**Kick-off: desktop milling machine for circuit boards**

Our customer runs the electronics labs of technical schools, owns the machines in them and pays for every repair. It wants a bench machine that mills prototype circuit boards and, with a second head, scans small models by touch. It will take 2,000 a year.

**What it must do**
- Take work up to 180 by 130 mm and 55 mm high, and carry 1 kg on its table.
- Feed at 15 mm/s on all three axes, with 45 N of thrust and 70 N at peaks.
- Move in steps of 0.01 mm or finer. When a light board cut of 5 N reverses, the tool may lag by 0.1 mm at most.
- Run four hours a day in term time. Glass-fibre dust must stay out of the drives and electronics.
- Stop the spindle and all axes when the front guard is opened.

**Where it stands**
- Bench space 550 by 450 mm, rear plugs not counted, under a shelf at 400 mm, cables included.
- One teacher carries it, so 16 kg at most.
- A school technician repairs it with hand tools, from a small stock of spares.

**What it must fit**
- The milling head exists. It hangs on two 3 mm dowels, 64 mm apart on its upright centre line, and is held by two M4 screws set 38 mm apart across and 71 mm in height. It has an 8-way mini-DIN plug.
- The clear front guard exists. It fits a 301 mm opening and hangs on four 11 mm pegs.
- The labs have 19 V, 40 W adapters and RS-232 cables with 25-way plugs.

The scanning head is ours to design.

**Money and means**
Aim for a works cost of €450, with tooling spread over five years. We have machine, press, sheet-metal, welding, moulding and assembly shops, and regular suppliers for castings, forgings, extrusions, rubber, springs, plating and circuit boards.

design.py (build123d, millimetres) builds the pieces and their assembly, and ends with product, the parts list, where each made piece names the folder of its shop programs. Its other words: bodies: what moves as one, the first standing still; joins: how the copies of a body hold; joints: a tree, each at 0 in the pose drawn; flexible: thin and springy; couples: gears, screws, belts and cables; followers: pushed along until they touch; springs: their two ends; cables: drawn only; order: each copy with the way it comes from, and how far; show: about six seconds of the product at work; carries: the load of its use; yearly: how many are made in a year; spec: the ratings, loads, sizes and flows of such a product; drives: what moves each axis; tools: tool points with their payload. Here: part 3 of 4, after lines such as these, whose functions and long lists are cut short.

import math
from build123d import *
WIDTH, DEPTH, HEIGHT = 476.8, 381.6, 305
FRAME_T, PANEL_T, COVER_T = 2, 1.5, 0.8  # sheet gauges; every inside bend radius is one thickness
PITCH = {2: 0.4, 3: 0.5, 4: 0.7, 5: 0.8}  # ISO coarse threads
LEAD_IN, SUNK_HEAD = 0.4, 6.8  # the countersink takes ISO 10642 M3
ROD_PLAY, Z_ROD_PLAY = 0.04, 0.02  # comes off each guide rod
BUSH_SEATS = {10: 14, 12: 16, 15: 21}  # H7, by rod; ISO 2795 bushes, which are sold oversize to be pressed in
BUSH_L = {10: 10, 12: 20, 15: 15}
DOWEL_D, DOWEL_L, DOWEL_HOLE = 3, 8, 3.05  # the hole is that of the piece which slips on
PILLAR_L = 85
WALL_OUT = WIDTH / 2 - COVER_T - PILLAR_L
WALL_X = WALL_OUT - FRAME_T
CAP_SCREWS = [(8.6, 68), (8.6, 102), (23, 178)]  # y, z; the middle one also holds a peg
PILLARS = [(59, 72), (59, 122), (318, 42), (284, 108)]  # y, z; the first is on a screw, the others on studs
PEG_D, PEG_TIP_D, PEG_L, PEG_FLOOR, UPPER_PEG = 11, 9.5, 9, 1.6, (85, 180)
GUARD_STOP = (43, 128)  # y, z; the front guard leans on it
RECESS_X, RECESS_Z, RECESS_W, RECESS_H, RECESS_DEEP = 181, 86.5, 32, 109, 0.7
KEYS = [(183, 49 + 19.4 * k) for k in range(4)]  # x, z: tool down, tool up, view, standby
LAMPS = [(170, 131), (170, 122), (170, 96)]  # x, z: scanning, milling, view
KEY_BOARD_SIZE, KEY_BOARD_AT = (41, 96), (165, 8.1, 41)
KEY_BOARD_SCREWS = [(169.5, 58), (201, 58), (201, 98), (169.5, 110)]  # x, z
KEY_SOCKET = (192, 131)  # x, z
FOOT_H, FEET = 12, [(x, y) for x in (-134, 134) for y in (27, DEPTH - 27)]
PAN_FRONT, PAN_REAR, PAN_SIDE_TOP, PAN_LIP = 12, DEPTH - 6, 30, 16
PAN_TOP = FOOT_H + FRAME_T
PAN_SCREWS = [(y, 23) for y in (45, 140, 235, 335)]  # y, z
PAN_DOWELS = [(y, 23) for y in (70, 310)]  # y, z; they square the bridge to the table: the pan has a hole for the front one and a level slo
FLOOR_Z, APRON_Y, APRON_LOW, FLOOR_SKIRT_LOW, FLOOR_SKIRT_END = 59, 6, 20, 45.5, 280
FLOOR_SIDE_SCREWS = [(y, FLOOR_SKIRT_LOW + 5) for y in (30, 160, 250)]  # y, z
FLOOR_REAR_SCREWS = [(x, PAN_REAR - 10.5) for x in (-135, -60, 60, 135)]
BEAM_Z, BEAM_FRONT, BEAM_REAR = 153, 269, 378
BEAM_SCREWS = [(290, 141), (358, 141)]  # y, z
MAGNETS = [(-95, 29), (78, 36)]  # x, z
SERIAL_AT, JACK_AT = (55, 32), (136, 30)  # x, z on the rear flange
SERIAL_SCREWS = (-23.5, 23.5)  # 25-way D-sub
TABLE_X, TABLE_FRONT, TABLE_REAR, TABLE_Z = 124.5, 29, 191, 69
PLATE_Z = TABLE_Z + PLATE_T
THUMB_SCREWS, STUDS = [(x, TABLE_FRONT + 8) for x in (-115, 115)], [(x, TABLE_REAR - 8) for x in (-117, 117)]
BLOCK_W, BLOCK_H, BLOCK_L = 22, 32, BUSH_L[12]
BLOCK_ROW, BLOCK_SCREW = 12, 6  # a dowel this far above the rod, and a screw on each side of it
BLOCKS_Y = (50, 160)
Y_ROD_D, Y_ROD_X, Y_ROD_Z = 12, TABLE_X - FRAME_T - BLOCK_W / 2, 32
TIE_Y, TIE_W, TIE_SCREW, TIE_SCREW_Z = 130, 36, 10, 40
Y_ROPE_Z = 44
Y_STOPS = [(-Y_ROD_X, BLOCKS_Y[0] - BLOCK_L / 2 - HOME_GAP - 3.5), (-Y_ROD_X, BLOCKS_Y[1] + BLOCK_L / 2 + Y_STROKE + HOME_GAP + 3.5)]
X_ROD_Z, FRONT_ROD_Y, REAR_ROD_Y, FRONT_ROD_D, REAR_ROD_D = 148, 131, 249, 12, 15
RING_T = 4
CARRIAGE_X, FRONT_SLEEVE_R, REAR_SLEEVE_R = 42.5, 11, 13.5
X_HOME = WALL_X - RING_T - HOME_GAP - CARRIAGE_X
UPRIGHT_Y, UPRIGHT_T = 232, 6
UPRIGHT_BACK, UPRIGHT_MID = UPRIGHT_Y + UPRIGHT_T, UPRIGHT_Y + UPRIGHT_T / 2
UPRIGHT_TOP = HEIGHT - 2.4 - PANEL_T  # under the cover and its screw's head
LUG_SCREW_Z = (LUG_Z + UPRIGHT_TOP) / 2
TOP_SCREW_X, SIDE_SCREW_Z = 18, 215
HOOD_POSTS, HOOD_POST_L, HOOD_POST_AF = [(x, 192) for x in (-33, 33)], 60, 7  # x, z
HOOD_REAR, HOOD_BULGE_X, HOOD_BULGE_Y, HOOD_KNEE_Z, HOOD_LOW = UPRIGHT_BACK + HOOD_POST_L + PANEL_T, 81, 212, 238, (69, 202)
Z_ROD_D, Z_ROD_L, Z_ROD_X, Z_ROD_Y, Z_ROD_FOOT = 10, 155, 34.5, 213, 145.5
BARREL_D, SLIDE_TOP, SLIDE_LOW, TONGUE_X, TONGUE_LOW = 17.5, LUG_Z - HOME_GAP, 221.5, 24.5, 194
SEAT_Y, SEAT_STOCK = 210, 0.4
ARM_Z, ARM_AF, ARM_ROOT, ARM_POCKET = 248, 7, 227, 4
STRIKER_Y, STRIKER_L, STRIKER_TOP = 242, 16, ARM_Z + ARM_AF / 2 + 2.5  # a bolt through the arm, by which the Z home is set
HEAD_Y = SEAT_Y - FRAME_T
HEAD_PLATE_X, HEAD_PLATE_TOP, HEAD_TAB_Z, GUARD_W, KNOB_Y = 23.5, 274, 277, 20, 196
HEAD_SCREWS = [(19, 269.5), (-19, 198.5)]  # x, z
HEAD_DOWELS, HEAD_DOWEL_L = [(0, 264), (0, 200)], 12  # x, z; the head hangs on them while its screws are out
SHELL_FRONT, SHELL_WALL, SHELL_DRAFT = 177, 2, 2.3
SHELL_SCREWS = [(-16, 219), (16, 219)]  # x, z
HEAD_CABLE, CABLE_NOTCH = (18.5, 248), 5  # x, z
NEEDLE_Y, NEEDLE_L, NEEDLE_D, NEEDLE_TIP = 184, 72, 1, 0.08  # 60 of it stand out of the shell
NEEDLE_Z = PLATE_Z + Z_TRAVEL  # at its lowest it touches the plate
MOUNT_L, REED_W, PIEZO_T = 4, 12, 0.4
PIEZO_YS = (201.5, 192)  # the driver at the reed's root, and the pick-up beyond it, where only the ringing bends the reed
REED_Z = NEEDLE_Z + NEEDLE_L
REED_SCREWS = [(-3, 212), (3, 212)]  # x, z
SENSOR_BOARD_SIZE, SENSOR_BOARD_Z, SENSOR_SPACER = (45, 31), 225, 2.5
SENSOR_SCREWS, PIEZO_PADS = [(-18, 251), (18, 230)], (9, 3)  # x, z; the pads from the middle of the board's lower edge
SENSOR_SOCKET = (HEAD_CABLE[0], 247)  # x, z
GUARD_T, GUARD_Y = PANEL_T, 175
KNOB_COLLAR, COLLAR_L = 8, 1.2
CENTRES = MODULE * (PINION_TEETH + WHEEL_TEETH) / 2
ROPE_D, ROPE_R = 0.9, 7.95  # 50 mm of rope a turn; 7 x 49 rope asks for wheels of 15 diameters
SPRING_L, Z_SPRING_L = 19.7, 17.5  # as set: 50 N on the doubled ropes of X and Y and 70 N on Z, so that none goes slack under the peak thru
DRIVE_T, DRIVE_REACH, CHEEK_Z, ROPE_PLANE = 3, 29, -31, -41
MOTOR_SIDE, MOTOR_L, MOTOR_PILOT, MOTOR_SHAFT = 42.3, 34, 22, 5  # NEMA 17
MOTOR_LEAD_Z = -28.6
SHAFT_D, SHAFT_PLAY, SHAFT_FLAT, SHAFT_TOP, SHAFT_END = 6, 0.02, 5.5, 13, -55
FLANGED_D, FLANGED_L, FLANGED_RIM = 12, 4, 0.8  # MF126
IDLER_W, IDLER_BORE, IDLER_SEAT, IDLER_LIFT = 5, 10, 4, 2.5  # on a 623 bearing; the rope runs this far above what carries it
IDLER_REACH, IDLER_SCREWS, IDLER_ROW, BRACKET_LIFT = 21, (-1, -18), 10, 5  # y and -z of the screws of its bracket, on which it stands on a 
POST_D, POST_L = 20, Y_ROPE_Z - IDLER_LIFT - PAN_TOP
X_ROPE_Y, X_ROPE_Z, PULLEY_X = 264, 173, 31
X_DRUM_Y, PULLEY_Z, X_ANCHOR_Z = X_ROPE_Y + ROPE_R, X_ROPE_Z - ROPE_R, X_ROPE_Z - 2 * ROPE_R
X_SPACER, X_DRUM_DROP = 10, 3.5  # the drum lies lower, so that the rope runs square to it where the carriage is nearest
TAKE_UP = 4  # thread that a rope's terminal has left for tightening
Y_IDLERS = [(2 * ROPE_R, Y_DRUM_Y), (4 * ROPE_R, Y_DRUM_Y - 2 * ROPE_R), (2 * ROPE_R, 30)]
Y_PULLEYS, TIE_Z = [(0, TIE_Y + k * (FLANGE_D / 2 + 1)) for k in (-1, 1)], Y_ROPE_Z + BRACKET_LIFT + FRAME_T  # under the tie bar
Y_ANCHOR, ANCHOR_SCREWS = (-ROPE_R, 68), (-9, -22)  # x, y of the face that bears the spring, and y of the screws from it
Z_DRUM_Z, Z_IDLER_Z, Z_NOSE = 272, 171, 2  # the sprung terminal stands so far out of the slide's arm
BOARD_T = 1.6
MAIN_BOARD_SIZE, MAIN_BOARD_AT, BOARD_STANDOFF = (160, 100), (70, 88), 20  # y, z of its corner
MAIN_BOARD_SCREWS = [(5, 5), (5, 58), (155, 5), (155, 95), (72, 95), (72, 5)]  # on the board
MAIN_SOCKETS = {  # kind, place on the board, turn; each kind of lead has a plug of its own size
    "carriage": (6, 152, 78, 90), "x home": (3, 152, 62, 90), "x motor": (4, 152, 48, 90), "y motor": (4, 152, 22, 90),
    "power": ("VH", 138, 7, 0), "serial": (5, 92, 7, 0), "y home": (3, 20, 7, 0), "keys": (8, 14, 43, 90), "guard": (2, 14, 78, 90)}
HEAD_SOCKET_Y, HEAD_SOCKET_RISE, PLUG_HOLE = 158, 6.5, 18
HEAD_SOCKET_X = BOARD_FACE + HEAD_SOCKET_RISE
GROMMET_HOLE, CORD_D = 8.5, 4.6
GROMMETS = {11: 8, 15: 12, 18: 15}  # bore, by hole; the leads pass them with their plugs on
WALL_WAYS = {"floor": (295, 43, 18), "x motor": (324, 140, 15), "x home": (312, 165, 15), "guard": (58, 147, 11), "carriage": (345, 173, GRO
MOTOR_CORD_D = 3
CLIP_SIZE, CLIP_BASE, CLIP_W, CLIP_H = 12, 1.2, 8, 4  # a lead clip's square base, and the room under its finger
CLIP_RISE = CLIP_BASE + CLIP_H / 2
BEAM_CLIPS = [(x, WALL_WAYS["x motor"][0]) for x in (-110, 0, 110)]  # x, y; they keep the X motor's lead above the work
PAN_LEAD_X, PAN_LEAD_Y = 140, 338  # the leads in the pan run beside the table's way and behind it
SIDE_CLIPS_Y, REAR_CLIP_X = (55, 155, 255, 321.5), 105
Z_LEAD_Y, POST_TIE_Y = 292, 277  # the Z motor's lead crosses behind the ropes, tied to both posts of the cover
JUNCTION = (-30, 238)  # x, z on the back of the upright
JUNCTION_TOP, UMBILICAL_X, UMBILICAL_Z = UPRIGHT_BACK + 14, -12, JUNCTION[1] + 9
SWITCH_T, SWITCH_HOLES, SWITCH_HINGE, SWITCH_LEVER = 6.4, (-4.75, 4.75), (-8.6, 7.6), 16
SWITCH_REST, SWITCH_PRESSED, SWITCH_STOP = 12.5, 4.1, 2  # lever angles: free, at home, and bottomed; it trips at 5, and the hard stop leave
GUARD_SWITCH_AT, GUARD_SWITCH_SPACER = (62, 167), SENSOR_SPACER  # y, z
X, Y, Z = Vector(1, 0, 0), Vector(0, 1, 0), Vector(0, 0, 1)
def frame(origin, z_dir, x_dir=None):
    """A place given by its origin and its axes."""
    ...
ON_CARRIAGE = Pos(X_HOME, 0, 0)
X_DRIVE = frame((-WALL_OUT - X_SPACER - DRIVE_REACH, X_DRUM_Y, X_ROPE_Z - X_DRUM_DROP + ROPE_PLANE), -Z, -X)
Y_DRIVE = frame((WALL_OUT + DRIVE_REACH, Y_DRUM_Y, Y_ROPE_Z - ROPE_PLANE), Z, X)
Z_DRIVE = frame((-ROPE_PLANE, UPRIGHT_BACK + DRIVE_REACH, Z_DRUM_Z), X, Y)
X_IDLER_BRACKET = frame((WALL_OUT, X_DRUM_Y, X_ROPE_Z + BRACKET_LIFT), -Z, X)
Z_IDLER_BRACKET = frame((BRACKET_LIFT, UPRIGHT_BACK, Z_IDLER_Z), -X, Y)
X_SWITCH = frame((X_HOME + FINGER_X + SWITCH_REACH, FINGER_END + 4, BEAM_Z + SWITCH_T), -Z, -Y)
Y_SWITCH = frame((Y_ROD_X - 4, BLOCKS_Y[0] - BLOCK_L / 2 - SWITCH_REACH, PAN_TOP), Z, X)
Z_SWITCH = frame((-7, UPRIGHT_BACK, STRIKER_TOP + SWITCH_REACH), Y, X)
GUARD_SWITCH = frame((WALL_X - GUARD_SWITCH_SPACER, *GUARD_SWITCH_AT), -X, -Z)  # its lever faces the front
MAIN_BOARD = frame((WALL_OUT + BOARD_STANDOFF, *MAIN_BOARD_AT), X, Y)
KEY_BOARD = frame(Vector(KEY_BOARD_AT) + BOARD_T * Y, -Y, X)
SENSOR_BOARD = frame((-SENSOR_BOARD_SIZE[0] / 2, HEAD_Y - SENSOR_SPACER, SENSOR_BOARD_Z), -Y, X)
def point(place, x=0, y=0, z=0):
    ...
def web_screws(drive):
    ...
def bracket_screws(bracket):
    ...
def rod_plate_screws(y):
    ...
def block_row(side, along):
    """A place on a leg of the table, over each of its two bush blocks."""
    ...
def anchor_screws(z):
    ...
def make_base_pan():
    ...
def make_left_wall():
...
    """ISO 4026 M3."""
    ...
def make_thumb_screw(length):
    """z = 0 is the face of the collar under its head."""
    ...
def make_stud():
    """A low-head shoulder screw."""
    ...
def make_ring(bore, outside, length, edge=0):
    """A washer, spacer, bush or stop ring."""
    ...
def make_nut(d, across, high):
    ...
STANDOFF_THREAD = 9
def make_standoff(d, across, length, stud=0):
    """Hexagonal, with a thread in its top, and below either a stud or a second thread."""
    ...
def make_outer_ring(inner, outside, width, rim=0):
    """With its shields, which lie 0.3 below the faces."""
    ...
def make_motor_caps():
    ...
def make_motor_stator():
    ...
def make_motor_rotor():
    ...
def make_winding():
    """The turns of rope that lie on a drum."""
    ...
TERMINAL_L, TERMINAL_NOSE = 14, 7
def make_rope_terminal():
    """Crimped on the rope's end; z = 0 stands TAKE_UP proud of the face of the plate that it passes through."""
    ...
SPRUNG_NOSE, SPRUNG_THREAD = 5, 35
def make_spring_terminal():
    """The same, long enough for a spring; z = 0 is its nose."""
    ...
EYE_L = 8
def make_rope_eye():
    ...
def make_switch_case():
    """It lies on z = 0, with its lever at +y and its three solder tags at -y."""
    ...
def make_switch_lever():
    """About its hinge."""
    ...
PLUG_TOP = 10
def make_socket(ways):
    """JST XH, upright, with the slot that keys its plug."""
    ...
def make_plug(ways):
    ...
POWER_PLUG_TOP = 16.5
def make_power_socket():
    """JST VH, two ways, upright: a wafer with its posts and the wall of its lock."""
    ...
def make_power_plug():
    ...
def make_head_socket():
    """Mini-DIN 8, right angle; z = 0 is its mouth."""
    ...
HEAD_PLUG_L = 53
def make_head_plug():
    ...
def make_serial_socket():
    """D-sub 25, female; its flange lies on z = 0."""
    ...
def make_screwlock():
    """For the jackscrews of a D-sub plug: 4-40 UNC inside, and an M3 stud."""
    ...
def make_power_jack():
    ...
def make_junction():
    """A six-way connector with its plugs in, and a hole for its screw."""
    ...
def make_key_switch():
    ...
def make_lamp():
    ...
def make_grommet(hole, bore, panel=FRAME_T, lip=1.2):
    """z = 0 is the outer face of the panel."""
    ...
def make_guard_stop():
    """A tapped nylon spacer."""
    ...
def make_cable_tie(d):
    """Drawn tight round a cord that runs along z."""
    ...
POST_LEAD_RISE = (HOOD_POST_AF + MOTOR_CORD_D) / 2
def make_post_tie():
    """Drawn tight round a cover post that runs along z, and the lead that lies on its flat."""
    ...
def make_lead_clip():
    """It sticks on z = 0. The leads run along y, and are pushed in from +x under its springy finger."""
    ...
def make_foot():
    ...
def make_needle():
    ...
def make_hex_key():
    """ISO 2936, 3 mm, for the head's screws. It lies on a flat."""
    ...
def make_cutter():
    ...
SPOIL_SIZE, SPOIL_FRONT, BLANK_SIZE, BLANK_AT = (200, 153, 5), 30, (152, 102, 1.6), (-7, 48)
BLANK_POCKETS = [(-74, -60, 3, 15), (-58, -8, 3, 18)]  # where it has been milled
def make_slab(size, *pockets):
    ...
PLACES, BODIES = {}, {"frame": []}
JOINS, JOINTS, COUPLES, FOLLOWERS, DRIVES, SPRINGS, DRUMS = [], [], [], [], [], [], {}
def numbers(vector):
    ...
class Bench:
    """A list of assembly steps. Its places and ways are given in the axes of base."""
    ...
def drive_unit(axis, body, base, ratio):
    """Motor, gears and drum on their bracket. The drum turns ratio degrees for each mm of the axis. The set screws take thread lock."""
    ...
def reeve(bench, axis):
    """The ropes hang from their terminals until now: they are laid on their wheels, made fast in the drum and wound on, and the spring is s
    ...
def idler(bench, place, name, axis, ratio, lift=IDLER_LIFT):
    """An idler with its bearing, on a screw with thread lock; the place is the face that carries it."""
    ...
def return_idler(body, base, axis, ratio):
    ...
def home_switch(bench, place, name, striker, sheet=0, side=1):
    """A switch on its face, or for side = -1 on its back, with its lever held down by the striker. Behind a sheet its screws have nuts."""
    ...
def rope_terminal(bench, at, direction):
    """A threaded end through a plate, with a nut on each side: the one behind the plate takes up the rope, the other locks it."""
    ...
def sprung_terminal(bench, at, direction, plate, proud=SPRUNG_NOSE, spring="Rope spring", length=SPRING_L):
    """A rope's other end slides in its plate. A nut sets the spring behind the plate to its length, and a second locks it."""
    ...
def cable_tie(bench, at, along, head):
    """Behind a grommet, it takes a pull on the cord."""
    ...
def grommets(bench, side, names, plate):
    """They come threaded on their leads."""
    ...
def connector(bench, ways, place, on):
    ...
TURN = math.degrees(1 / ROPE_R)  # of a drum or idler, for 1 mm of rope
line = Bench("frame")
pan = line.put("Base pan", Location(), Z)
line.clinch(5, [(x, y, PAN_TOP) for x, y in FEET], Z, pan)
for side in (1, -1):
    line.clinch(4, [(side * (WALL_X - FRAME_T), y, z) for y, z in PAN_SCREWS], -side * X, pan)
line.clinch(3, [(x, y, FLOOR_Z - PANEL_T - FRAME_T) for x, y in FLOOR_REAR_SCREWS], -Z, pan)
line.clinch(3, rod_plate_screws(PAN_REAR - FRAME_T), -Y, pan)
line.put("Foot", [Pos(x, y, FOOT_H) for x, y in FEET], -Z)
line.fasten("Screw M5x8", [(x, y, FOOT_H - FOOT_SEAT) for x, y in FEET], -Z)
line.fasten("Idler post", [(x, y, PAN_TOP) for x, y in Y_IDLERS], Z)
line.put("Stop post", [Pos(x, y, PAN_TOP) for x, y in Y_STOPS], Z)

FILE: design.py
line.put("Lead clip", [frame((PAN_LEAD_X, y, PAN_TOP), Z, -X) for y in SIDE_CLIPS_Y] + [frame((REAR_CLIP_X, PAN_LEAD_Y, PAN_TOP), Z, Y)], Z, join=(pan, "glue"))
anchor = Bench("frame")
anchor.put("Rope anchor", Pos(*Y_ANCHOR, PAN_TOP), Z)
sprung_terminal(anchor, (Y_ANCHOR[0], Y_ANCHOR[1] + DRIVE_T, Y_ROPE_Z), Y, DRIVE_T)
line.group("y anchor", anchor, Z, 60)
for piece, z in (("Washer M4", FOOT_H), ("Screw M4x8", FOOT_H - 1)):
    line.fasten(piece, [(x, y, z) for x, y in Y_IDLERS + Y_STOPS] + anchor_screws(z), -Z)
rope_terminal(line, (Y_ANCHOR[0], PAN_REAR - FRAME_T, Y_ROPE_Z), -Y)
for k, ((x, y), sense) in enumerate(zip(Y_IDLERS, (-1, 1, -1)), 1):
    idler(line, Pos(x, y, PAN_TOP + POST_L), f"y idler {k}", "y", sense * 2 * TURN)
line.put("Serial socket", frame((SERIAL_AT[0], PAN_REAR, SERIAL_AT[1]), Y, -X), Y)
line.fasten("Screwlock", [(SERIAL_AT[0] + x, PAN_REAR + 1, SERIAL_AT[1]) for x in SERIAL_SCREWS], Y)
line.fasten("Nut M3", [(SERIAL_AT[0] + x, PAN_REAR - FRAME_T, SERIAL_AT[1]) for x in SERIAL_SCREWS], -Y)
line.fasten("Power jack", [(JACK_AT[0], PAN_REAR, JACK_AT[1])], Y)
line.fasten("Jack nut", [(JACK_AT[0], PAN_REAR - FRAME_T, JACK_AT[1])], -Y)

table = Bench("table")
table.clinch(3, [(x, y, TABLE_Z - FRAME_T) for x, y in THUMB_SCREWS], -Z, table.put("Table", Location(), Z))
table.fasten("Stud", [(x, y, TABLE_Z) for x, y in STUDS], Z)
table.put("Nut M4", [frame((x, y, TABLE_Z - FRAME_T), -Z) for x, y in STUDS], -Z, 10)
for side in (1, -1):
    for y in BLOCKS_Y:
        block = Bench("table", frame((side * Y_ROD_X, y, Y_ROD_Z), -side * Y, side * X))
        housing = block.put("Bush block", Location(), Z)
        block.put("Bush 12", Pos(0, 0, -BLOCK_L / 2), Z, join=(housing, "press"))
        block.fasten("Dowel", [(BLOCK_W / 2 + FRAME_T - DOWEL_L, BLOCK_ROW, 0)], X, join=(housing, "press"))
        table.group(f"block {housing[-1]}", block, -side * X, 5)
        table.and_from(-40 * Z)
    table.fasten("Screw M4x8", block_row(side, -BLOCK_SCREW), side * X)  # left slack until the rods are in
tie = Bench("table")
tie_bar = tie.put("Tie bar", Pos(0, TIE_Y), Z)
for side in (1, -1):
    tie.clinch(4, [(side * (TABLE_X - 2 * FRAME_T), TIE_Y + k * TIE_SCREW, TIE_SCREW_Z) for k in (-1, 1)], -side * X, tie_bar)
tie.clinch(3, [(x, y, TIE_Z) for x, y in Y_PULLEYS], Z, tie_bar)
for (x, y), name in zip(Y_PULLEYS, ("y pulley front", "y pulley rear")):
    idler(tie, frame((x, y, TIE_Z - FRAME_T), -Z), name, "y", -TURN, BRACKET_LIFT)
table.group("tie bar", tie, -Z, 45)
for side in (1, -1):
    table.fasten("Screw M4x6", [(side * TABLE_X, TIE_Y + k * TIE_SCREW, TIE_SCREW_Z) for k in (-1, 1)], side * X)
home_switch(line, Y_SWITCH, "y switch", "Bush block-1", FRAME_T)
line.group("table", table, Z, 60)
line.put("Y rod", [frame((side * Y_ROD_X, PAN_FRONT + FRAME_T, Y_ROD_Z), Y) for side in (1, -1)], Y, 370)
for side in (1, -1):
    line.fasten("Screw M4x8", block_row(side, BLOCK_SCREW), side * X, "table")
line.fasten("Washer M4", [(side * Y_ROD_X, PAN_FRONT, Y_ROD_Z) for side in (1, -1)], -Y)
line.fasten("Screw M4x8", [(side * Y_ROD_X, PAN_FRONT - 1, Y_ROD_Z) for side in (1, -1)], -Y)
line.fasten("Rod plate", [(-Y_ROD_X, PAN_REAR, Y_ROD_Z)], Y)
line.fasten("Washer M3", rod_plate_screws(PAN_REAR + FRAME_T), Y)
line.fasten("Screw M3x6", rod_plate_screws(PAN_REAR + FRAME_T + 0.5), Y)

# The carriage, built on the bench with its drive, slide and rods
carriage = Bench("carriage", ON_CARRIAGE)
casting = carriage.put("Carriage", Location(), Z)
for side in (1, -1):
    carriage.put("Bush 15", frame((side * (CARRIAGE_X - BUSH_L[15]), REAR_ROD_Y, X_ROD_Z), side * X), side * X, join=(casting, "press"))  # pressed flush
carriage.put("Bush 12", frame((CARRIAGE_X - FRONT_SHOULDER, FRONT_ROD_Y, X_ROD_Z), X), X, 60, join=(casting, "press"))
carriage.put("Junction", frame((JUNCTION[0], UPRIGHT_BACK, JUNCTION[1]), Y), Y)
carriage.fasten("Screw M3x10", [(JUNCTION[0], UPRIGHT_BACK + 5, JUNCTION[1])], Y)
home_switch(carriage, Z_SWITCH, "z switch", "Striker-1")
carriage.group("z return", return_idler("carriage", ON_CARRIAGE * Z_IDLER_BRACKET, "z", TURN), Y, 50)
carriage.fasten("Washer M3", [p + FRAME_T * Y for p in bracket_screws(Z_IDLER_BRACKET)], Y)
carriage.fasten("Screw M3x8", [p + (FRAME_T + 0.5) * Y for p in bracket_screws(Z_IDLER_BRACKET)], Y)
for side in (-1, 1):
    idler(carriage, frame((side * PULLEY_X, PULLEY_SEAT, PULLEY_Z), Y), f"x pulley {'left' if side < 0 else 'right'}", "x", TURN)
carriage.group("z drive", drive_unit("z", "carriage", ON_CARRIAGE * Z_DRIVE, -TURN), Y, 60)
carriage.fasten("Countersunk screw M3x10", [p - UPRIGHT_T * Y for p in web_screws(Z_DRIVE)], -Y)

slide = Bench("slide", ON_CARRIAGE)
saddle = slide.put("Slide", Location(), Z)
for end, direction in ((SLIDE_TOP - BUSH_L[10], Z), (SLIDE_LOW + BUSH_L[10], -Z)):  # pressed flush
    slide.fasten("Bush 10", [(side * Z_ROD_X, Z_ROD_Y, end) for side in (1, -1)], direction, join=(saddle, "press"))
slide.fasten("Head dowel", [(x, Z_ROD_Y + 3, z) for x, z in HEAD_DOWELS], -Y, join=(saddle, "press"))
slide.put("Rope arm", Pos(0, 0, ARM_Z), Y)
slide.fasten("Button screw M4x20", [(0, Z_ROD_Y, ARM_Z)], -Y)
carriage.group("slide", slide, -Y, 40)
carriage.and_from(120 * Z)
carriage.put("Z rod", Pos(Z_ROD_X, Z_ROD_Y, Z_ROD_FOOT), Z, 160, join=(casting, "press"))
carriage.put("Z rod", Pos(-Z_ROD_X, Z_ROD_Y, Z_ROD_FOOT), Z, 160, join=(casting, "glue"))  # the slide is run from end to end, and the compound cures before the set screw is closed
carriage.fasten("Set screw M3x4", [(side * Z_ROD_X, Z_ROD_Y + (Z_ROD_D - Z_ROD_PLAY) / 2 + 4, LUG_SCREW_Z) for side in (1, -1)], Y)
arm = carriage.at(Location(), "slide")
arm.fasten("Nut M3", [(0, STRIKER_Y, ARM_Z - ARM_AF / 2)], -Z)
arm.fasten("Striker", [(0, STRIKER_Y, STRIKER_TOP - STRIKER_L)], -Z)
sprung_terminal(arm, (0, ARM_HOLE_Y, ARM_Z - ARM_AF / 2), -Z, ARM_AF, Z_NOSE, "Z rope spring", Z_SPRING_L)
arm.put("Rope eye", frame((0, ARM_END, ARM_Z), Y, -X), Y)
arm.fasten("Washer M3", [(0, ARM_END + 0.5, ARM_Z)], Y)
arm.fasten("Screw M3x6", [(0, ARM_END + 1, ARM_Z)], Y)
reeve(carriage, "z")
bridge = Bench("frame", steps=carriage.steps)
for piece, y, size, rings in (("Front rod", FRONT_ROD_Y, 12, (1, -1)), ("Rear rod", REAR_ROD_Y, 15, (1, -2, -1))):  # the second ring on the left ends the X travel
    rod = bridge.put(piece, frame((-WALL_X, y, X_ROD_Z), X), X, 310)
    for count in rings:
        side = math.copysign(1, count)
        bridge.put(f"Stop ring {size}", frame((side * WALL_X - count * RING_T, y, X_ROD_Z), side * X), side * X, join=(rod, "press"))

def side_wall(side):
    """A wall with its clinch parts, its dowels, which are pressed flush, and the pillar that is screwed on."""
    bench = Bench("frame")
    plate = bench.put("Right wall" if side > 0 else "Left wall", Location(), X)
    bench.studs(4, [(side * WALL_X, y, z) for y, z in PILLARS[1:]], side * X, plate)
    bench.clinch(3, [(side * WALL_OUT, *UPPER_PEG)], side * X, plate)
    bench.fasten("Dowel", [(side * WALL_OUT, y, z) for y, z in PAN_DOWELS], -side * X, join=(plate, "press"))
    bench.fasten("Pillar", [(side * WALL_OUT, *PILLARS[0])], side * X)
    bench.fasten("Button screw M4x8", [(side * WALL_X, *PILLARS[0])], -side * X)
    return bench, plate


def fit_wall(side, screw, spots):
    line.fasten(screw, [(side * WALL_OUT, y, z) for y, z in spots], side * X)


def fit_rods(side, bench):
    bench.fasten("Washer M4", [(side * WALL_OUT, y, X_ROD_Z) for y in (FRONT_ROD_Y, REAR_ROD_Y)], side * X)
    bench.fasten("Screw M4x8", [(side * (WALL_OUT + 1), y, X_ROD_Z) for y in (FRONT_ROD_Y, REAR_ROD_Y)], side * X)


# The right wall, with the Y drive, the X return idler and the guard switch
right, right_wall = side_wall(1)
right.studs(3, [(WALL_X, p.Y, p.Z) for p in bracket_screws(X_IDLER_BRACKET) + [point(MAIN_BOARD, *p) for p in MAIN_BOARD_SCREWS]], X, right_wall)
sprung_terminal(right, (WALL_X, X_ROPE_Y, X_ANCHOR_Z), -X, FRAME_T)
right.fasten("Guard stop", [(WALL_X, *GUARD_STOP)], -X)
right.fasten("Screw M3x8", [(WALL_OUT, *GUARD_STOP)], X)
right.group("y drive", drive_unit("y", "frame", Y_DRIVE, -2 * TURN), X, 60)
right.fasten("Screw M3x6", [p - FRAME_T * X for p in web_screws(Y_DRIVE)], -X)
right.group("x return", return_idler("frame", X_IDLER_BRACKET, "x", -2 * TURN), X, 40)
right.fasten("Washer M3", [p + FRAME_T * X for p in bracket_screws(X_IDLER_BRACKET)], X)
right.fasten("Nut M3", [p + (FRAME_T + 0.5) * X for p in bracket_screws(X_IDLER_BRACKET)], X)
guard = right.at(GUARD_SWITCH)
guard.fasten("Spacer M2", [(x, 0, -GUARD_SWITCH_SPACER) for x in SWITCH_HOLES], Z)
guard.step([guard.copy("Switch"), guard.copy("Switch lever", Location((*SWITCH_HINGE, SWITCH_T / 2), (0, 0, SWITCH_REST)), "guard switch")], Z, 15)
guard.hinge("guard switch", Vector(*SWITCH_HINGE, SWITCH_T / 2), range=[SWITCH_STOP - SWITCH_REST, 0], holds_by="hand")  # the front guard presses it, and its own spring returns it
guard.put("Switch hood", Location(), Z, 15)
guard.fasten("Screw M2x12", [(x, 0, SWITCH_T + COVER_T) for x in SWITCH_HOLES], Z)
line.group("right wall", right, X, 40)
fit_wall(1, "Screw M4x6", PAN_SCREWS)

# The Y rope and the leads are laid in the open pan; then the floor closes it
reeve(line, "y")
grommets(line, 1, ("floor", "guard"), right_wall)
deck = Bench("frame")
floor = deck.put("Floor", Location(), Z)
for side in (1, -1):
    deck.clinch(3, [(side * (WALL_X - PANEL_T), y, z) for y, z in FLOOR_SIDE_SCREWS], -side * X, floor)
line.group("floor", deck, -Y, 380)
line.fasten("Screw M3x6", [(x, y, FLOOR_Z) for x, y in FLOOR_REAR_SCREWS], Z)
fit_wall(1, "Screw M3x6", FLOOR_SIDE_SCREWS)
line.group("bridge", carriage, -X, 15)
line.and_from(120 * Z)
fit_rods(1, line)

# The left wall and the X drive, then the rear beam
left, left_wall = side_wall(-1)
rope_terminal(left, (-WALL_X, X_ROPE_Y, X_ANCHOR_Z), X)
line.group("left wall", left, -X, 40)
fit_wall(-1, "Screw M4x6", PAN_SCREWS)
fit_wall(-1, "Screw M3x6", FLOOR_SIDE_SCREWS)
fit_rods(-1, line)
line.fasten("Drive spacer", [p + X_SPACER * X for p in web_screws(X_DRIVE)], -X)
line.group("x drive", drive_unit("x", "frame", X_DRIVE, -2 * TURN), -X, 60)
line.fasten("Screw M3x16", [p + (X_SPACER + FRAME_T) * X for p in web_screws(X_DRIVE)], X)
beam = Bench("frame")
rear_beam = beam.put("Rear beam", Location(), Z)
for side in (1, -1):
    beam.clinch(3, [(side * (WALL_X - PANEL_T), y, z) for y, z in BEAM_SCREWS], -side * X, rear_beam)
home_switch(beam, X_SWITCH, "x switch", casting, PANEL_T, -1)
beam.put("Lead clip", [frame((x, y, BEAM_Z - PANEL_T), -Z, Y) for x, y in BEAM_CLIPS], -Z, join=(rear_beam, "glue"))
line.group("beam", beam, -Z, 0.5)
line.and_from(30 * Y, -20 * Z, 100 * Y)
for side in (1, -1):
    fit_wall(side, "Screw M3x6", BEAM_SCREWS)
reeve(line, "x")
grommets(line, -1, ("x motor",), left_wall)
grommets(line, 1, ("x motor", "x home", "carriage"), right_wall)
cable_tie(line, (WALL_OUT + 1.2, *WALL_WAYS["carriage"][:2]), X, Z)

# The main board
main = line.at(MAIN_BOARD)
main.fasten("Board standoff", [(u, v, -BOARD_STANDOFF) for u, v in MAIN_BOARD_SCREWS], Z)
card = Bench("frame", MAIN_BOARD)
main_board = card.put("Main board", Location(), Z)
SOCKET_PLACES = {name: Location((u, v, BOARD_T), (0, 0, turn)) for name, (_, u, v, turn) in MAIN_SOCKETS.items()}
for name, place in SOCKET_PLACES.items():
    connector(card, MAIN_SOCKETS[name][0], place, main_board)
HEAD_SOCKET = frame((HEAD_SOCKET_X, HEAD_SOCKET_Y, MAIN_BOARD_AT[1] + MAIN_BOARD_SIZE[1]), Z, Y)
head_socket = Bench("frame", steps=card.steps).put("Head socket", HEAD_SOCKET, X, join=(main_board, "solder"))
line.group("main board", card, X, 40)
main.fasten("Screw M3x6", [(u, v, BOARD_T) for u, v in MAIN_BOARD_SCREWS], Z)

# Caps, pegs and side covers
keys = Bench("frame")
key_cap = keys.put("Key cap", Location(), Y)
card = Bench("frame", KEY_BOARD)
key_board = card.put("Key board", Location(), Z)
for piece, spots in (("Key switch", KEYS), ("Lamp", LAMPS)):
    card.fasten(piece, [(x - KEY_BOARD_AT[0], z - KEY_BOARD_AT[2], BOARD_T) for x, z in spots], Z, join=(key_board, "solder"))
KEY_SOCKET_PLACE = frame((KEY_SOCKET[0] - KEY_BOARD_AT[0], KEY_SOCKET[1] - KEY_BOARD_AT[2], 0), -Z)
connector(card, 8, KEY_SOCKET_PLACE, key_board)
keys.group("key board", card, Y, 60)
keys.fasten("Tapping screw 2.2x6.5", [(x, KEY_BOARD_AT[1] + BOARD_T, z) for x, z in KEY_BOARD_SCREWS], Y)
keys.put("Key film", frame((RECESS_X, RECESS_DEEP, RECESS_Z), -Y), -Y, join=(key_cap, "glue"))  # self-adhesive, except under the keys
line.group("key cap", keys, X, 80)
TURNED_ROUND = Location((0, DEPTH, 0), (0, 0, 180))
line.put("Left cap", Location(), -X, 80)
line.put("Left cap", TURNED_ROUND, Y, 80)
line.put("Rear cap", TURNED_ROUND, -X, 80)
for side in (1, -1):
    line.fasten("Tapping screw 2.9x9.5", [(side * WALL_X, y, z) for y, z in CAP_SCREWS[::2]], -side * X)
    line.fasten("Tapping screw 2.9x9.5", [(side * WALL_X, DEPTH - y, z) for y, z in CAP_SCREWS], -side * X)
    line.fasten("Peg", [(side * WALL_X, y, z) for y, z in (CAP_SCREWS[1], UPPER_PEG)], -side * X)
    line.fasten("Tapping screw 2.9x9.5", [(side * (WALL_X - PEG_FLOOR), *CAP_SCREWS[1])], -side * X)
    line.fasten("Screw M3x6", [(side * (WALL_X - PEG_FLOOR), *UPPER_PEG)], -side * X)
    line.put("Pillar", [frame((side * WALL_OUT, y, z), side * X) for y, z in PILLARS[1:]], side * X)
    line.put("Right cover" if side > 0 else "Left cover", Location(), side * X, 100)
    line.fasten("Button screw M4x8", [(side * WIDTH / 2, y, z) for y, z in PILLARS], side * X)
hood = line.at(ON_CARRIAGE, "carriage")
for x, z in HOOD_POSTS:
    post = hood.fasten("Cover post", [(x, UPRIGHT_BACK, z)], Y)
    strap = hood.copy("Post tie", frame((x, POST_TIE_Y, z), Y))
    hood.steps.append({"put": [strap], "in_place": "tied"})
    JOINS.append([strap, post, "tie"])
cable_tie(hood, (UMBILICAL_X, HOOD_REAR - PANEL_T - 1.2, UMBILICAL_Z), -Y, -X)
cover = hood.put("Carriage cover", Location(), Z, 150)
hood.fasten("Thin grommet", [(UMBILICAL_X, HOOD_REAR, UMBILICAL_Z)], Y, join=(cover, "snap"))
hood.fasten("Screw M3x6", [(TOP_SCREW_X, UPRIGHT_MID, UPRIGHT_TOP + PANEL_T)], Z)
hood.fasten("Screw M3x6", [(-CARRIAGE_X - PANEL_T, UPRIGHT_MID, SIDE_SCREW_Z)], -X)
hood.fasten("Button screw M4x8", [(x, HOOD_REAR, z) for x, z in HOOD_POSTS], Y)

# The scanning head
head = Bench("slide", ON_CARRIAGE)
head.clinch(3, [(0, KNOB_Y, HEAD_TAB_Z - FRAME_T)], -Z, head.put("Head plate", Location(), Y))
probe = Bench("slide", ON_CARRIAGE)
reed = probe.put("Reed", Location(), Z)
mount = probe.put("Stylus mount", Pos(0, NEEDLE_Y, REED_Z), -Z, join=(reed, "solder"))
probe.put("Needle", Pos(0, NEEDLE_Y, NEEDLE_Z), -Z, join=(mount, "glue"))
probe.fasten("Piezo disc", [(0, y, REED_Z + COVER_T) for y in PIEZO_YS], Z, join=(reed, "glue"))
head.group("probe", probe, -Y, 40)
head.fasten("Screw M2x3", [(x, HEAD_Y - COVER_T, z) for x, z in REED_SCREWS], -Y)
head.fasten("Spacer M2", [(x, HEAD_Y, z) for x, z in SENSOR_SCREWS], -Y)
card = Bench("slide", ON_CARRIAGE * SENSOR_BOARD)
sensor_board = card.put("Sensor board", Location(), Z)
SENSOR_SOCKET_PLACE = Location((SENSOR_SOCKET[0] + SENSOR_BOARD_SIZE[0] / 2, SENSOR_SOCKET[1] - SENSOR_BOARD_Z, BOARD_T), (0, 0, 90))
connector(card, 5, SENSOR_SOCKET_PLACE, sensor_board)
head.group("sensor board", card, -Y, 30)
head.fasten("Screw M2x6", [(x, HEAD_Y - SENSOR_SPACER - BOARD_T, z) for x, z in SENSOR_SCREWS], -Y)
cable_tie(head, (HEAD_CABLE[0], SHELL_FRONT + SHELL_WALL + 1.2, HEAD_CABLE[1]), Y, -X)
shell = head.put("Head shell", Location(), -Y, 40)
head.fasten("Head grommet", [(HEAD_CABLE[0], SHELL_FRONT, HEAD_CABLE[1])], -Y, join=(shell, "snap"))
head.fasten("Tapping screw 2.2x6.5", [(x, SEAT_Y, z) for x, z in SHELL_SCREWS], Y)
line.group("head", head, -Y, 15)
line.and_from(180 * Z)
fitted = line.at(ON_CARRIAGE, "slide")
fitted.fasten("Cap screw M4x15", [(x, HEAD_Y, z) for x, z in HEAD_SCREWS], -Y)
fitted.put("Needle guard", Location(), -Y, 30)
fitted.and_from(180 * Z)
fitted.fasten("Guard knob", [(0, KNOB_Y, HEAD_TAB_Z + GUARD_T - COLLAR_L)], Z)
line.put("Head plug", HEAD_SOCKET, Z, join=(head_socket, "press"))  # held by its contacts, and pulled by hand

# The work plate with the work on it, and the tools on their magnets
bed = line.at(Location(), "table")
work_plate = bed.put("Work plate", Pos(0, 0, TABLE_Z), -Y, 200)
bed.fasten("Thumb screw", [(x, y, PLATE_Z) for x, y in THUMB_SCREWS], Z)
spoil = bed.put("Spoil board", Pos(0, SPOIL_FRONT, PLATE_Z), Z, 20, join=(work_plate, "glue"))  # both on double-sided tape
bed.put("Copper-clad blank", Pos(*BLANK_AT, PLATE_Z + SPOIL_SIZE[2]), Z, 20, join=(spoil, "glue"))
line.fasten("Magnet", [(x, APRON_Y, z) for x, z in MAGNETS], -Y, join=(floor, "magnet"))
line.put("Cutter", frame((MAGNETS[0][0] - 2, APRON_Y - 3 - 1.5875, MAGNETS[0][1] - 3), (1, 0, -0.12)), -Y, join=("Magnet-1", "magnet"))
line.put("Hex key", frame((MAGNETS[1][0], APRON_Y - 3, MAGNETS[1][1] - 2), -Y, (1, 0, 0.2)), -Y, join=("Magnet-2", "magnet"))
line.put("Cutter", frame((MAGNETS[1][0] + 9, APRON_Y - 3 - 1.5875, MAGNETS[1][1] - 3.7), (1, 0, 0.2)), -Y, join=("Magnet-2", "magnet"))


def copies(piece, shape):
    return [place * shape for place in PLACES[piece]]


if __name__ == "__main__":
    assembly = Compound(children=[
        *copies("Base pan", make_base_pan()),  # Base pan
        *copies("Left wall", make_left_wall()),  # Left wall
        *copies("Right wall", make_right_wall()),  # Right wall
        *copies("Floor", make_floor()),  # Floor
        *copies("Rear beam", make_rear_beam()),  # Rear beam
        *copies("Left cover", make_left_cover()),  # Left cover
        *copies("Right cover", make_right_cover()),  # Right cover
        *copies("Left cap", make_left_cap()),  # Left cap
        *copies("Rear cap", make_rear_cap()),  # Rear cap
        *copies("Key cap", make_key_cap()),  # Key cap
        *copies("Key film", make_key_film()),  # Key film
        *copies("Peg", make_peg()),  # Peg
        *copies("Switch hood", make_switch_hood()),  # Switch hood
        *copies("Front rod", make_front_rod()),  # Front rod
        *copies("Rear rod", make_rear_rod()),  # Rear rod
        *copies("Y rod", make_y_rod()),  # Y rod
        *copies("Rod plate", make_rod_plate()),  # Rod plate
        *copies("Table", make_table()),  # Table
        *copies("Tie bar", make_tie_bar()),  # Tie bar
        *copies("Bush block", make_bush_block()),  # Bush block
        *copies("Rope anchor", make_rope_anchor()),  # Rope anchor
        *copies("Work plate", make_work_plate()),  # Work plate
        *copies("Carriage", make_carriage()),  # Carriage
        *copies("Carriage cover", make_carriage_cover()),  # Carriage cover
        *copies("Slide", make_slide()),  # Slide
        *copies("Rope arm", make_rope_arm()),  # Rope arm
        *copies("Head plate", make_head_plate()),  # Head plate
        *copies("Head shell", make_head_shell()),  # Head shell
        *copies("Needle guard", make_needle_guard()),  # Needle guard
        *copies("Reed", make_reed()),  # Reed
        *copies("Stylus mount", make_stylus_mount()),  # Stylus mount
        *copies("Drive bracket", make_drive_bracket()),  # Drive bracket
        *copies("Pinion", make_pinion()),  # Pinion
        *copies("Wheel", make_wheel()),  # Wheel
        *copies("Drum shaft", make_drum_shaft()),  # Drum shaft
        *copies("Drum", make_drum()),  # Drum
        *copies("Idler", make_idler()),  # Idler
        *copies("Idler bracket", make_idler_bracket()),  # Idler bracket
        *copies("Idler post", make_idler_post()),  # Idler post
        *copies("Rope spring", make_rope_spring(SPRING_L)),  # Rope spring
        *copies("Z rope spring", make_rope_spring(Z_SPRING_L)),  # Z rope spring
        *copies("Main board", make_main_board()),  # Main board
        *copies("Key board", make_key_board()),  # Key board
        *copies("Sensor board", make_sensor_board()),  # Sensor board
        *copies("Motor caps", make_motor_caps()),  # Motor caps
        *copies("Motor stator", make_motor_stator()),  # Motor stator
        *copies("Motor rotor", make_motor_rotor()),  # Motor rotor
        *copies("Drum bearing outer", make_outer_ring(7.7, FLANGED_D, FLANGED_L, FLANGED_RIM)),  # Drum bearing outer
        *copies("Drum bearing inner", make_ring(SHAFT_D, 7.7, FLANGED_L)),  # Drum bearing inner
        *copies("Idler bearing outer", make_outer_ring(5.2, IDLER_BORE, IDLER_SEAT)),  # Idler bearing outer
        *copies("Idler bearing inner", make_ring(3, 5.2, IDLER_SEAT)),  # Idler bearing inner
        *copies("Rope winding", make_winding()),  # Rope winding
        *copies("Rope terminal", make_rope_terminal()),  # Rope terminal
        *copies("Spring terminal", make_spring_terminal()),  # Spring terminal
        *copies("Rope eye", make_rope_eye()),  # Rope eye
        *copies("Pillar", make_standoff(4, 7, PILLAR_L)),  # Pillar
        *copies("Cover post", make_standoff(4, HOOD_POST_AF, HOOD_POST_L, UPRIGHT_T)),  # Cover post
        *copies("Board standoff", make_standoff(3, 5.5, BOARD_STANDOFF)),  # Board standoff
        *copies("Stop post", make_nut(4, 7, 10)),  # Stop post
        *copies("Drive spacer", make_ring(3.2, 6, X_SPACER)),  # Drive spacer
        *copies("Idler spacer", make_ring(3.2, 6, BRACKET_LIFT - IDLER_SEAT / 2)),  # Idler spacer
        *copies("Spacer M2", make_ring(2.2, 4, SENSOR_SPACER)),  # Spacer M2
        *copies("Z rod", make_ring(0, Z_ROD_D - Z_ROD_PLAY, Z_ROD_L, 0.5)),  # Z rod
        *copies("Bush 10", make_ring(10, BUSH_SEATS[10], BUSH_L[10], LEAD_IN)),  # Bush 10
        *copies("Bush 12", make_ring(12, BUSH_SEATS[12], BUSH_L[12], LEAD_IN)),  # Bush 12
        *copies("Bush 15", make_ring(15, BUSH_SEATS[15], BUSH_L[15], LEAD_IN)),  # Bush 15
        *copies("Stop ring 12", make_ring(FRONT_ROD_D - 0.4, 20, RING_T, 0.6)),  # Stop ring 12
        *copies("Stop ring 15", make_ring(REAR_ROD_D - 0.5, 23, RING_T, 0.6)),  # Stop ring 15
        *copies("Guard stop", make_guard_stop()),  # Guard stop
        *copies("Foot", make_foot()),  # Foot
        *copies("Stud", make_stud()),  # Stud
        *copies("Thumb screw", make_thumb_screw(10)),  # Thumb screw
        *copies("Guard knob", make_thumb_screw(5)),  # Guard knob
        *copies("Needle", make_needle()),  # Needle
        *copies("Piezo disc", make_ring(0, 8, PIEZO_T)),  # Piezo disc
        *copies("Switch", make_switch_case()),  # Switch
        *copies("Switch lever", make_switch_lever()),  # Switch lever
        *copies("Socket 2-way", make_socket(2)),  # Socket 2-way
        *copies("Plug 2-way", make_plug(2)),  # Plug 2-way
        *copies("Socket 3-way", make_socket(3)),  # Socket 3-way
        *copies("Plug 3-way", make_plug(3)),  # Plug 3-way
        *copies("Socket 4-way", make_socket(4)),  # Socket 4-way
        *copies("Plug 4-way", make_plug(4)),  # Plug 4-way
        *copies("Socket 5-way", make_socket(5)),  # Socket 5-way
        *copies("Plug 5-way", make_plug(5)),  # Plug 5-way
        *copies("Socket 6-way", make_socket(6)),  # Socket 6-way
        *copies("Plug 6-way", make_plug(6)),  # Plug 6-way
        *copies("Socket 8-way", make_socket(8)),  # Socket 8-way
        *copies("Plug 8-way", make_plug(8)),  # Plug 8-way
        *copies("Power socket", make_power_socket()),  # Power socket
        *copies("Power plug", make_power_plug()),  # Power plug
        *copies("Head socket", make_head_socket()),  # Head socket
        *copies("Head plug", make_head_plug()),  # Head plug
        *copies("Serial socket", make_serial_socket()),  # Serial socket
        *copies("Screwlock", make_screwlock()),  # Screwlock
        *copies("Power jack", make_power_jack()),  # Power jack
        *copies("Jack nut", make_nut(12, 14, 4.3)),  # Jack nut
        *copies("Junction", make_junction()),  # Junction
        *copies("Key switch", make_key_switch()),  # Key switch
        *copies("Lamp", make_lamp()),  # Lamp
        *copies("Grommet 11", make_grommet(11, GROMMETS[11])),  # Grommet 11
        *copies("Grommet 15", make_grommet(15, GROMMETS[15])),  # Grommet 15
        *copies("Grommet 18", make_grommet(18, GROMMETS[18])),  # Grommet 18
        *copies("Grommet", make_grommet(GROMMET_HOLE, CORD_D)),  # Grommet
        *copies("Thin grommet", make_grommet(GROMMET_HOLE, CORD_D, PANEL_T)),  # Thin grommet
        *copies("Head grommet", make_grommet(6.5, CORD_D, SHELL_WALL, 0.75)),  # Head grommet
        *copies("Cable tie", make_cable_tie(CORD_D)),  # Cable tie
        *copies("Post tie", make_post_tie()),  # Post tie
        *copies("Lead clip", make_lead_clip()),  # Lead clip
        *copies("Screw M2x3", make_pan_screw(2, 3)),  # Screw M2x3
        *copies("Screw M2x6", make_pan_screw(2, 6)),  # Screw M2x6
        *copies("Screw M2x10", make_pan_screw(2, 10)),  # Screw M2x10
        *copies("Screw M2x12", make_pan_screw(2, 12)),  # Screw M2x12
        *copies("Screw M3x6", make_pan_screw(3, 6)),  # Screw M3x6
        *copies("Screw M3x8", make_pan_screw(3, 8)),  # Screw M3x8
        *copies("Screw M3x10", make_pan_screw(3, 10)),  # Screw M3x10

        *copies("Screw M3x12", make_pan_screw(3, 12)),  # Screw M3x12
        *copies("Screw M3x16", make_pan_screw(3, 16)),  # Screw M3x16
        *copies("Screw M4x6", make_pan_screw(4, 6)),  # Screw M4x6
        *copies("Screw M4x8", make_pan_screw(4, 8)),  # Screw M4x8
        *copies("Screw M5x8", make_pan_screw(5, 8)),  # Screw M5x8
        *copies("Button screw M3x6", make_button_screw(3, 6)),  # Button screw M3x6
        *copies("Button screw M4x8", make_button_screw(4, 8)),  # Button screw M4x8
        *copies("Button screw M4x20", make_button_screw(4, 20)),  # Button screw M4x20
        *copies("Striker", make_hexagon_bolt(STRIKER_L)),  # Striker
        *copies("Tapping screw 2.2x6.5", make_pan_screw(2.2, 6.5)),  # Tapping screw 2.2x6.5
        *copies("Tapping screw 2.9x9.5", make_pan_screw(2.9, 9.5)),  # Tapping screw 2.9x9.5
        *copies("Cap screw M4x15", make_cap_screw()),  # Cap screw M4x15
        *copies("Countersunk screw M3x10", make_countersunk_screw()),  # Countersunk screw M3x10
        *copies("Set screw M3x4", make_set_screw(4)),  # Set screw M3x4
        *copies("Nut M2", make_nut(2, 4, 1.6)),  # Nut M2
        *copies("Nut M3", make_nut(3, 5.5, 2.4)),  # Nut M3
        *copies("Nut M4", make_nut(4, 7, 3.2)),  # Nut M4
        *copies("Clinch nut M3", make_clinch_nut(3, 6.3, 1.5)),  # Clinch nut M3
        *copies("Clinch nut M4", make_clinch_nut(4, 7.9, 2)),  # Clinch nut M4
        *copies("Clinch nut M5", make_clinch_nut(5, 8.7, 2)),  # Clinch nut M5
        *copies("Clinch stud M3", make_clinch_stud(3, 8)),  # Clinch stud M3
        *copies("Clinch stud M4", make_clinch_stud(4, 10)),  # Clinch stud M4
        *copies("Washer M2", make_ring(2.2, 5, 0.3)),  # Washer M2
        *copies("Washer M3", make_ring(3.2, 7, 0.5)),  # Washer M3
        *copies("Washer M4", make_ring(4.3, 12, 1)),  # Washer M4
        *copies("Dowel", make_ring(0, DOWEL_D, DOWEL_L, 0.3)),  # Dowel
        *copies("Head dowel", make_ring(0, DOWEL_D, HEAD_DOWEL_L, 0.3)),  # Head dowel
        *copies("Magnet", make_ring(0, 12, 3, 0.2)),  # Magnet
        *copies("Hex key", make_hex_key()),  # Hex key
        *copies("Cutter", make_cutter()),  # Cutter
        *copies("Spoil board", make_slab(SPOIL_SIZE)),  # Spoil board
        *copies("Copper-clad blank", make_slab(BLANK_SIZE, *BLANK_POCKETS)),  # Copper-clad blank
    ])


def lead(d, finish, *corners):
    """A cable along straight runs with round bends. Each corner is a body and a point."""
    points, radius, through = [Vector(p) for _, p in corners], 3.3 * d, []
    ways = [(b - a).normalized() for a, b in zip(points, points[1:])]
    for k, (body, _) in enumerate(corners):
        if 0 < k < len(ways):
            back = radius * math.tan(math.radians(ways[k - 1].get_angle(ways[k]) / 2))
            through += [[body, numbers(points[k] - ways[k - 1] * back), numbers(ways[k - 1])], [body, numbers(points[k] + ways[k] * back), numbers(ways[k])]]
        else:
            through.append([body, numbers(points[k]), numbers(ways[min(k, len(ways) - 1)])])
    return {"d": d, "finish": finish, "through": through}


def free(d, finish, *spots):
    """A rope or a free loop: each spot is a body, a point and the way in which it runs there."""
    return {"d": d, "finish": finish, "through": [[body, numbers(p), numbers(Vector(w).normalized())] for body, p, w in spots]}


def wrap(body, wheel, centre, start, onward, quarters):
    """The spots of a rope that meets a wheel on the side start, runs on along onward and lies on it for some quarter turns. The body carries the wheel."""
    turns = [(k * math.pi * quarters / 4, carrier) for k, carrier in enumerate((body, wheel, body))]
    return [(carrier, Vector(centre) + (start * math.cos(a) + onward * math.sin(a)) * ROPE_R, onward * math.cos(a) - start * math.sin(a)) for a, carrier in turns]


def on_drum(body, drum, centre, start, onward):
    """The same for a drum, on which the rope ends."""
    return wrap(body, drum, centre, start, onward, 1)[:2]


def off_drum(body, drum, centre, end, onward):
    return [(carrier, p, -w) for carrier, p, w in on_drum(body, drum, centre, end, -onward)[::-1]]


def rope(*spots):
    return free(ROPE_D, "stainless steel", *spots)


def on(body, *points):
    return [(body, p) for p in points]


def on_carriage(body, *points):
    return [(body, point(ON_CARRIAGE, *p)) for p in points]


def to_board(name, out, top=PLUG_TOP):
    """The last two corners of a lead that comes down on its plug on the main board from out above it."""
    return on("frame", point(MAIN_BOARD * SOCKET_PLACES[name], z=top + out), point(MAIN_BOARD * SOCKET_PLACES[name], z=top))


def motor_lead(drive, out):
    return [point(drive, 0, -CENTRES - MOTOR_SIDE / 2 - k, MOTOR_LEAD_Z) for k in (0, out)]


def switch_lead(switch, out):
    return [point(switch, 0.8, -9.3 - k, SWITCH_T / 2) for k in (0, out)]


def wall_way(name, *xs, off=(0, 0)):
    y, z, _ = WALL_WAYS[name]
    return [Vector(x, y + off[0], z + off[1]) for x in xs]


def loop(d, finish, first, *spots):
    """A cable that hangs free through the spots; it starts along first and ends along the way of its last two."""
    points = [Vector(p) for _, p in spots]
    ways = [first] + [(b - a).normalized() + (c - b).normalized() for a, b, c in zip(points, points[1:], points[2:])] + [points[-1] - points[-2]]
    return free(d, finish, *[(body, p, w) for (body, _), p, w in zip(spots, points, ways)])


def spliced(*cables):
    return {**cables[0], "through": [spot for cable in cables for spot in cable["through"]]}


X_DRUM_AT, X_IDLER_AT = point(X_DRIVE, z=ROPE_PLANE), point(X_IDLER_BRACKET, IDLER_REACH, 0, BRACKET_LIFT)
Y_DRUM_AT, Z_DRUM_AT = point(Y_DRIVE, z=ROPE_PLANE), point(ON_CARRIAGE * Z_DRIVE, z=ROPE_PLANE)
Z_IDLER_AT = point(ON_CARRIAGE * Z_IDLER_BRACKET, IDLER_REACH, 0, BRACKET_LIFT)
# A rope lies on its wheels and slides past these spots; one spot on each wheel turns with it
ROPES = [  # two to each drum; those of X and Y run round a pulley on the carriage or table, which halves its speed and doubles its force
    rope(("frame", (TERMINAL_NOSE + TAKE_UP - WALL_X, X_ROPE_Y, X_ANCHOR_Z), X), *wrap("carriage", "x pulley left", (X_HOME - PULLEY_X, X_ROPE_Y, PULLEY_Z), -Z, X, 2),
         *on_drum("frame", "x drum", X_DRUM_AT, -Y, -X)),
    rope(*off_drum("frame", "x drum", X_DRUM_AT, Y, X), *wrap("frame", "x idler", X_IDLER_AT, Y, X, 2),
         *wrap("carriage", "x pulley right", (X_HOME + PULLEY_X, X_ROPE_Y, PULLEY_Z), Z, -X, 2), ("frame", (WALL_X - SPRUNG_NOSE, X_ROPE_Y, X_ANCHOR_Z), X)),
    rope(("frame", (Y_ANCHOR[0], PAN_REAR - FRAME_T - TAKE_UP - TERMINAL_NOSE, Y_ROPE_Z), -Y), *wrap("table", "y pulley rear", (*Y_PULLEYS[1], Y_ROPE_Z), -X, -Y, 2),
         *wrap("frame", "y idler 1", (*Y_IDLERS[0], Y_ROPE_Z), -X, Y, 1), *on_drum("frame", "y drum", Y_DRUM_AT, Y, X)),
    rope(*off_drum("frame", "y drum", Y_DRUM_AT, -Y, -X), *wrap("frame", "y idler 2", (*Y_IDLERS[1], Y_ROPE_Z), Y, -X, 1), *wrap("frame", "y idler 3", (*Y_IDLERS[2], Y_ROPE_Z), X, -Y, 2),
         *wrap("table", "y pulley front", (*Y_PULLEYS[0], Y_ROPE_Z), X, Y, 2), ("frame", (Y_ANCHOR[0], Y_ANCHOR[1] + DRIVE_T + SPRUNG_NOSE, Y_ROPE_Z), -Y)),
    rope(("slide", (X_HOME, Z_DRUM_AT.Y - ROPE_R, ARM_Z + EYE_L), Z), *on_drum("carriage", "z drum", Z_DRUM_AT, -Y, Z)),
    rope(*off_drum("carriage", "z drum", Z_DRUM_AT, Y, -Z), *wrap("carriage", "z idler", Z_IDLER_AT, Y, -Z, 2), ("slide", (X_HOME, ARM_HOLE_Y, ARM_Z - ARM_AF / 2 - Z_NOSE), Z)),
]

# The two cords that hang free are long enough for the whole X travel
BLACK_LOOP = [(97, 327, 255), (116, 344, 258), (114, 363, 242), (88, 365, 234), (66, 362, 227), (50, 366, 207), (43, 368, 186), (50, 368, 171), (68, 369, 165)]
CREAM_LOOP = [(117, 158, 245), (100, 149, 243), (76, 146, 250), (57, 145, 270), (52, 146, 288), (65, 150, 310)]
CREAM_ARCH = [(127, 160, 354), (146, 162, 359), (166, 161, 351), (176, 160, 331), (180, 159, 273)]

# Each lead is made up and tested before it goes in; the motors' leads plug into the motors
MOTOR_CORD, PAIR, BLACK_CORD, CREAM_CORD = (MOTOR_CORD_D, "grey plastic"), (1.5, "red plastic"), (CORD_D, "black rubber"), (CORD_D, "#e6dfc3 plastic")
SENSOR_PLUG_Y = HEAD_Y - SENSOR_SPACER - BOARD_T - PLUG_TOP
HEAD_PLUG_TOP = point(HEAD_SOCKET, z=HEAD_PLUG_L)
PAN_LEAD_Z, SERIAL_LEAD_X, POWER_LEAD_X = PAN_TOP + CLIP_RISE, PAN_LEAD_X - CLIP_W / 4, PAN_LEAD_X + CLIP_W / 4
UNDER_BEAM = [*wall_way("x motor", -178, -142), *[(x, WALL_WAYS["x motor"][0], BEAM_Z - PANEL_T - CLIP_RISE) for x in (-122, 122)], *wall_way("x motor", 142, 203)]
LEFT_POST, RIGHT_POST = [Vector(x, 0, z + POST_LEAD_RISE) for x, z in HOOD_POSTS]
OVER_POSTS = [RIGHT_POST + Z_DRIVE.position.Y * Y, RIGHT_POST + Z_LEAD_Y * Y, LEFT_POST + Z_LEAD_Y * Y, LEFT_POST + 264 * Y]
LEADS = [
    lead(*MOTOR_CORD, *on("frame", *motor_lead(X_DRIVE, 16), (-178, 205, 97), (-178, WALL_WAYS["x motor"][0], 97), *UNDER_BEAM), *to_board("x motor", 19)),
    lead(*MOTOR_CORD, *on("frame", *motor_lead(Y_DRIVE, 16)), *to_board("y motor", 16)),
    lead(*MOTOR_CORD, *on("carriage", *motor_lead(ON_CARRIAGE * Z_DRIVE, 14)), *on_carriage("carriage", *OVER_POSTS, (-32, 264, 227), (-32, JUNCTION_TOP, 227))),
    lead(*PAIR, *on("frame", *switch_lead(X_SWITCH, 7), *wall_way("x home", 141, 195)), *to_board("x home", 11)),
    lead(*PAIR, *on("frame", *switch_lead(Y_SWITCH, 5.3), (PAN_LEAD_X, 16.6, PAN_LEAD_Z), (PAN_LEAD_X, 265, PAN_LEAD_Z), *wall_way("floor", PAN_LEAD_X, 195, off=(-3, -4))), *to_board("y home", 11)),
    lead(*PAIR, *on("carriage", *switch_lead(ON_CARRIAGE * Z_SWITCH, 6)), *on_carriage("carriage", (-19, 241.2, 278.2), (-19, 256, 245), (-27, 260, 232), (-27, JUNCTION_TOP, 232))),
    lead(*PAIR, *on("frame", *switch_lead(GUARD_SWITCH, 6), *wall_way("guard", WALL_X - GUARD_SWITCH_SPACER - SWITCH_T / 2, off=(19, 0)), *wall_way("guard", WALL_X - GUARD_SWITCH_SPACER - SWITCH_T / 2, 195)), *to_board("guard", 11)),
    lead(3.5, "black plastic", *on("frame", (JACK_AT[0], PAN_REAR - 18.5, JACK_AT[1]), (JACK_AT[0], 350, JACK_AT[1]), (POWER_LEAD_X, 334, PAN_LEAD_Z), (POWER_LEAD_X, 311, PAN_LEAD_Z),
                                   *wall_way("floor", POWER_LEAD_X, 208, off=(4, -1))), *to_board("power", 17.5, POWER_PLUG_TOP)),
    lead(3.5, "grey plastic", *on("frame", (SERIAL_AT[0], PAN_REAR - 9, SERIAL_AT[1]), (SERIAL_AT[0], 345, SERIAL_AT[1]), (90, PAN_LEAD_Y, PAN_LEAD_Z), (SERIAL_LEAD_X, PAN_LEAD_Y, PAN_LEAD_Z), (SERIAL_LEAD_X, 311, PAN_LEAD_Z),
                                  *wall_way("floor", SERIAL_LEAD_X, 203, off=(-2, 2))), *to_board("serial", 19)),
    lead(4, "grey plastic", *on("frame", *[point(KEY_BOARD * KEY_SOCKET_PLACE, z=PLUG_TOP + k) for k in (0, 15)]), *to_board("keys", 19)),
    spliced(loop(*BLACK_CORD, Y, *on_carriage("carriage", (JUNCTION[0], JUNCTION_TOP, UMBILICAL_Z), (UMBILICAL_X, HOOD_REAR - 15, UMBILICAL_Z), (UMBILICAL_X, HOOD_REAR - 8, UMBILICAL_Z), (UMBILICAL_X, HOOD_REAR + 6, UMBILICAL_Z)),
                 *on("carriage", *BLACK_LOOP), *on("frame", (98, 372, 166), (116, 354, 171))),
            free(*BLACK_CORD, ("frame", *wall_way("carriage", 140), X)), lead(*BLACK_CORD, *on("frame", *wall_way("carriage", WALL_OUT + 3.5, 205)), *to_board("carriage", 21))),
    loop(*CREAM_CORD, -Y, *on_carriage("slide", (HEAD_CABLE[0], SENSOR_PLUG_Y, HEAD_CABLE[1]), (HEAD_CABLE[0], SHELL_FRONT + 5, HEAD_CABLE[1]), (HEAD_CABLE[0], SHELL_FRONT - 3, HEAD_CABLE[1])),
         *on("slide", *CREAM_LOOP), *on("frame", *CREAM_ARCH, HEAD_PLUG_TOP + 10 * Z, HEAD_PLUG_TOP)),
]
for y, side in zip(PIEZO_YS, (1, -1)):  # the twin lead of each piezo disc
    x, z, pad = side * PIEZO_PADS[0], REED_Z + COVER_T + PIEZO_T, SENSOR_BOARD_Z + PIEZO_PADS[1]
    LEADS.append(lead(0.6, "red plastic", *on_carriage("slide", (2 * side, y, z), (2 * side, y, z + 2.5), (x, y, z + 2.5), (x, y, pad), (x, HEAD_Y - SENSOR_SPACER - BOARD_T, pad))))


def made(folder, material, finish):
    return {"folder": folder, "material": material, "finish": finish}


def unit(name, material, finish, grams, **more):
    return {"bought": name, "material": material, "finish": finish, "grams": grams, **more}


def thread(male, d, start, end, pitch=None):
    return {"male": male, "d": d, "pitch": pitch or PITCH[d], "from": list(start), "to": list(end)}


def standoff(d, across, length, finish, grams, stud=0):
    kind = f"male-female hexagon standoff M{d} x {length} + {stud}" if stud else f"hexagon standoff M{d} x {length}, female-female"
    return unit(f"{kind}, {across} across flats, steel", "steel", finish, grams,
                threads=[thread(bool(stud), d, (0, 0, 0), (0, 0, -stud or STANDOFF_THREAD)), thread(False, d, (0, 0, length), (0, 0, length - STANDOFF_THREAD))])


BLACK, BLUE_PAINT, BLUE_PLASTIC = "black paint", "#62738a paint", "#5b6d88 plastic"
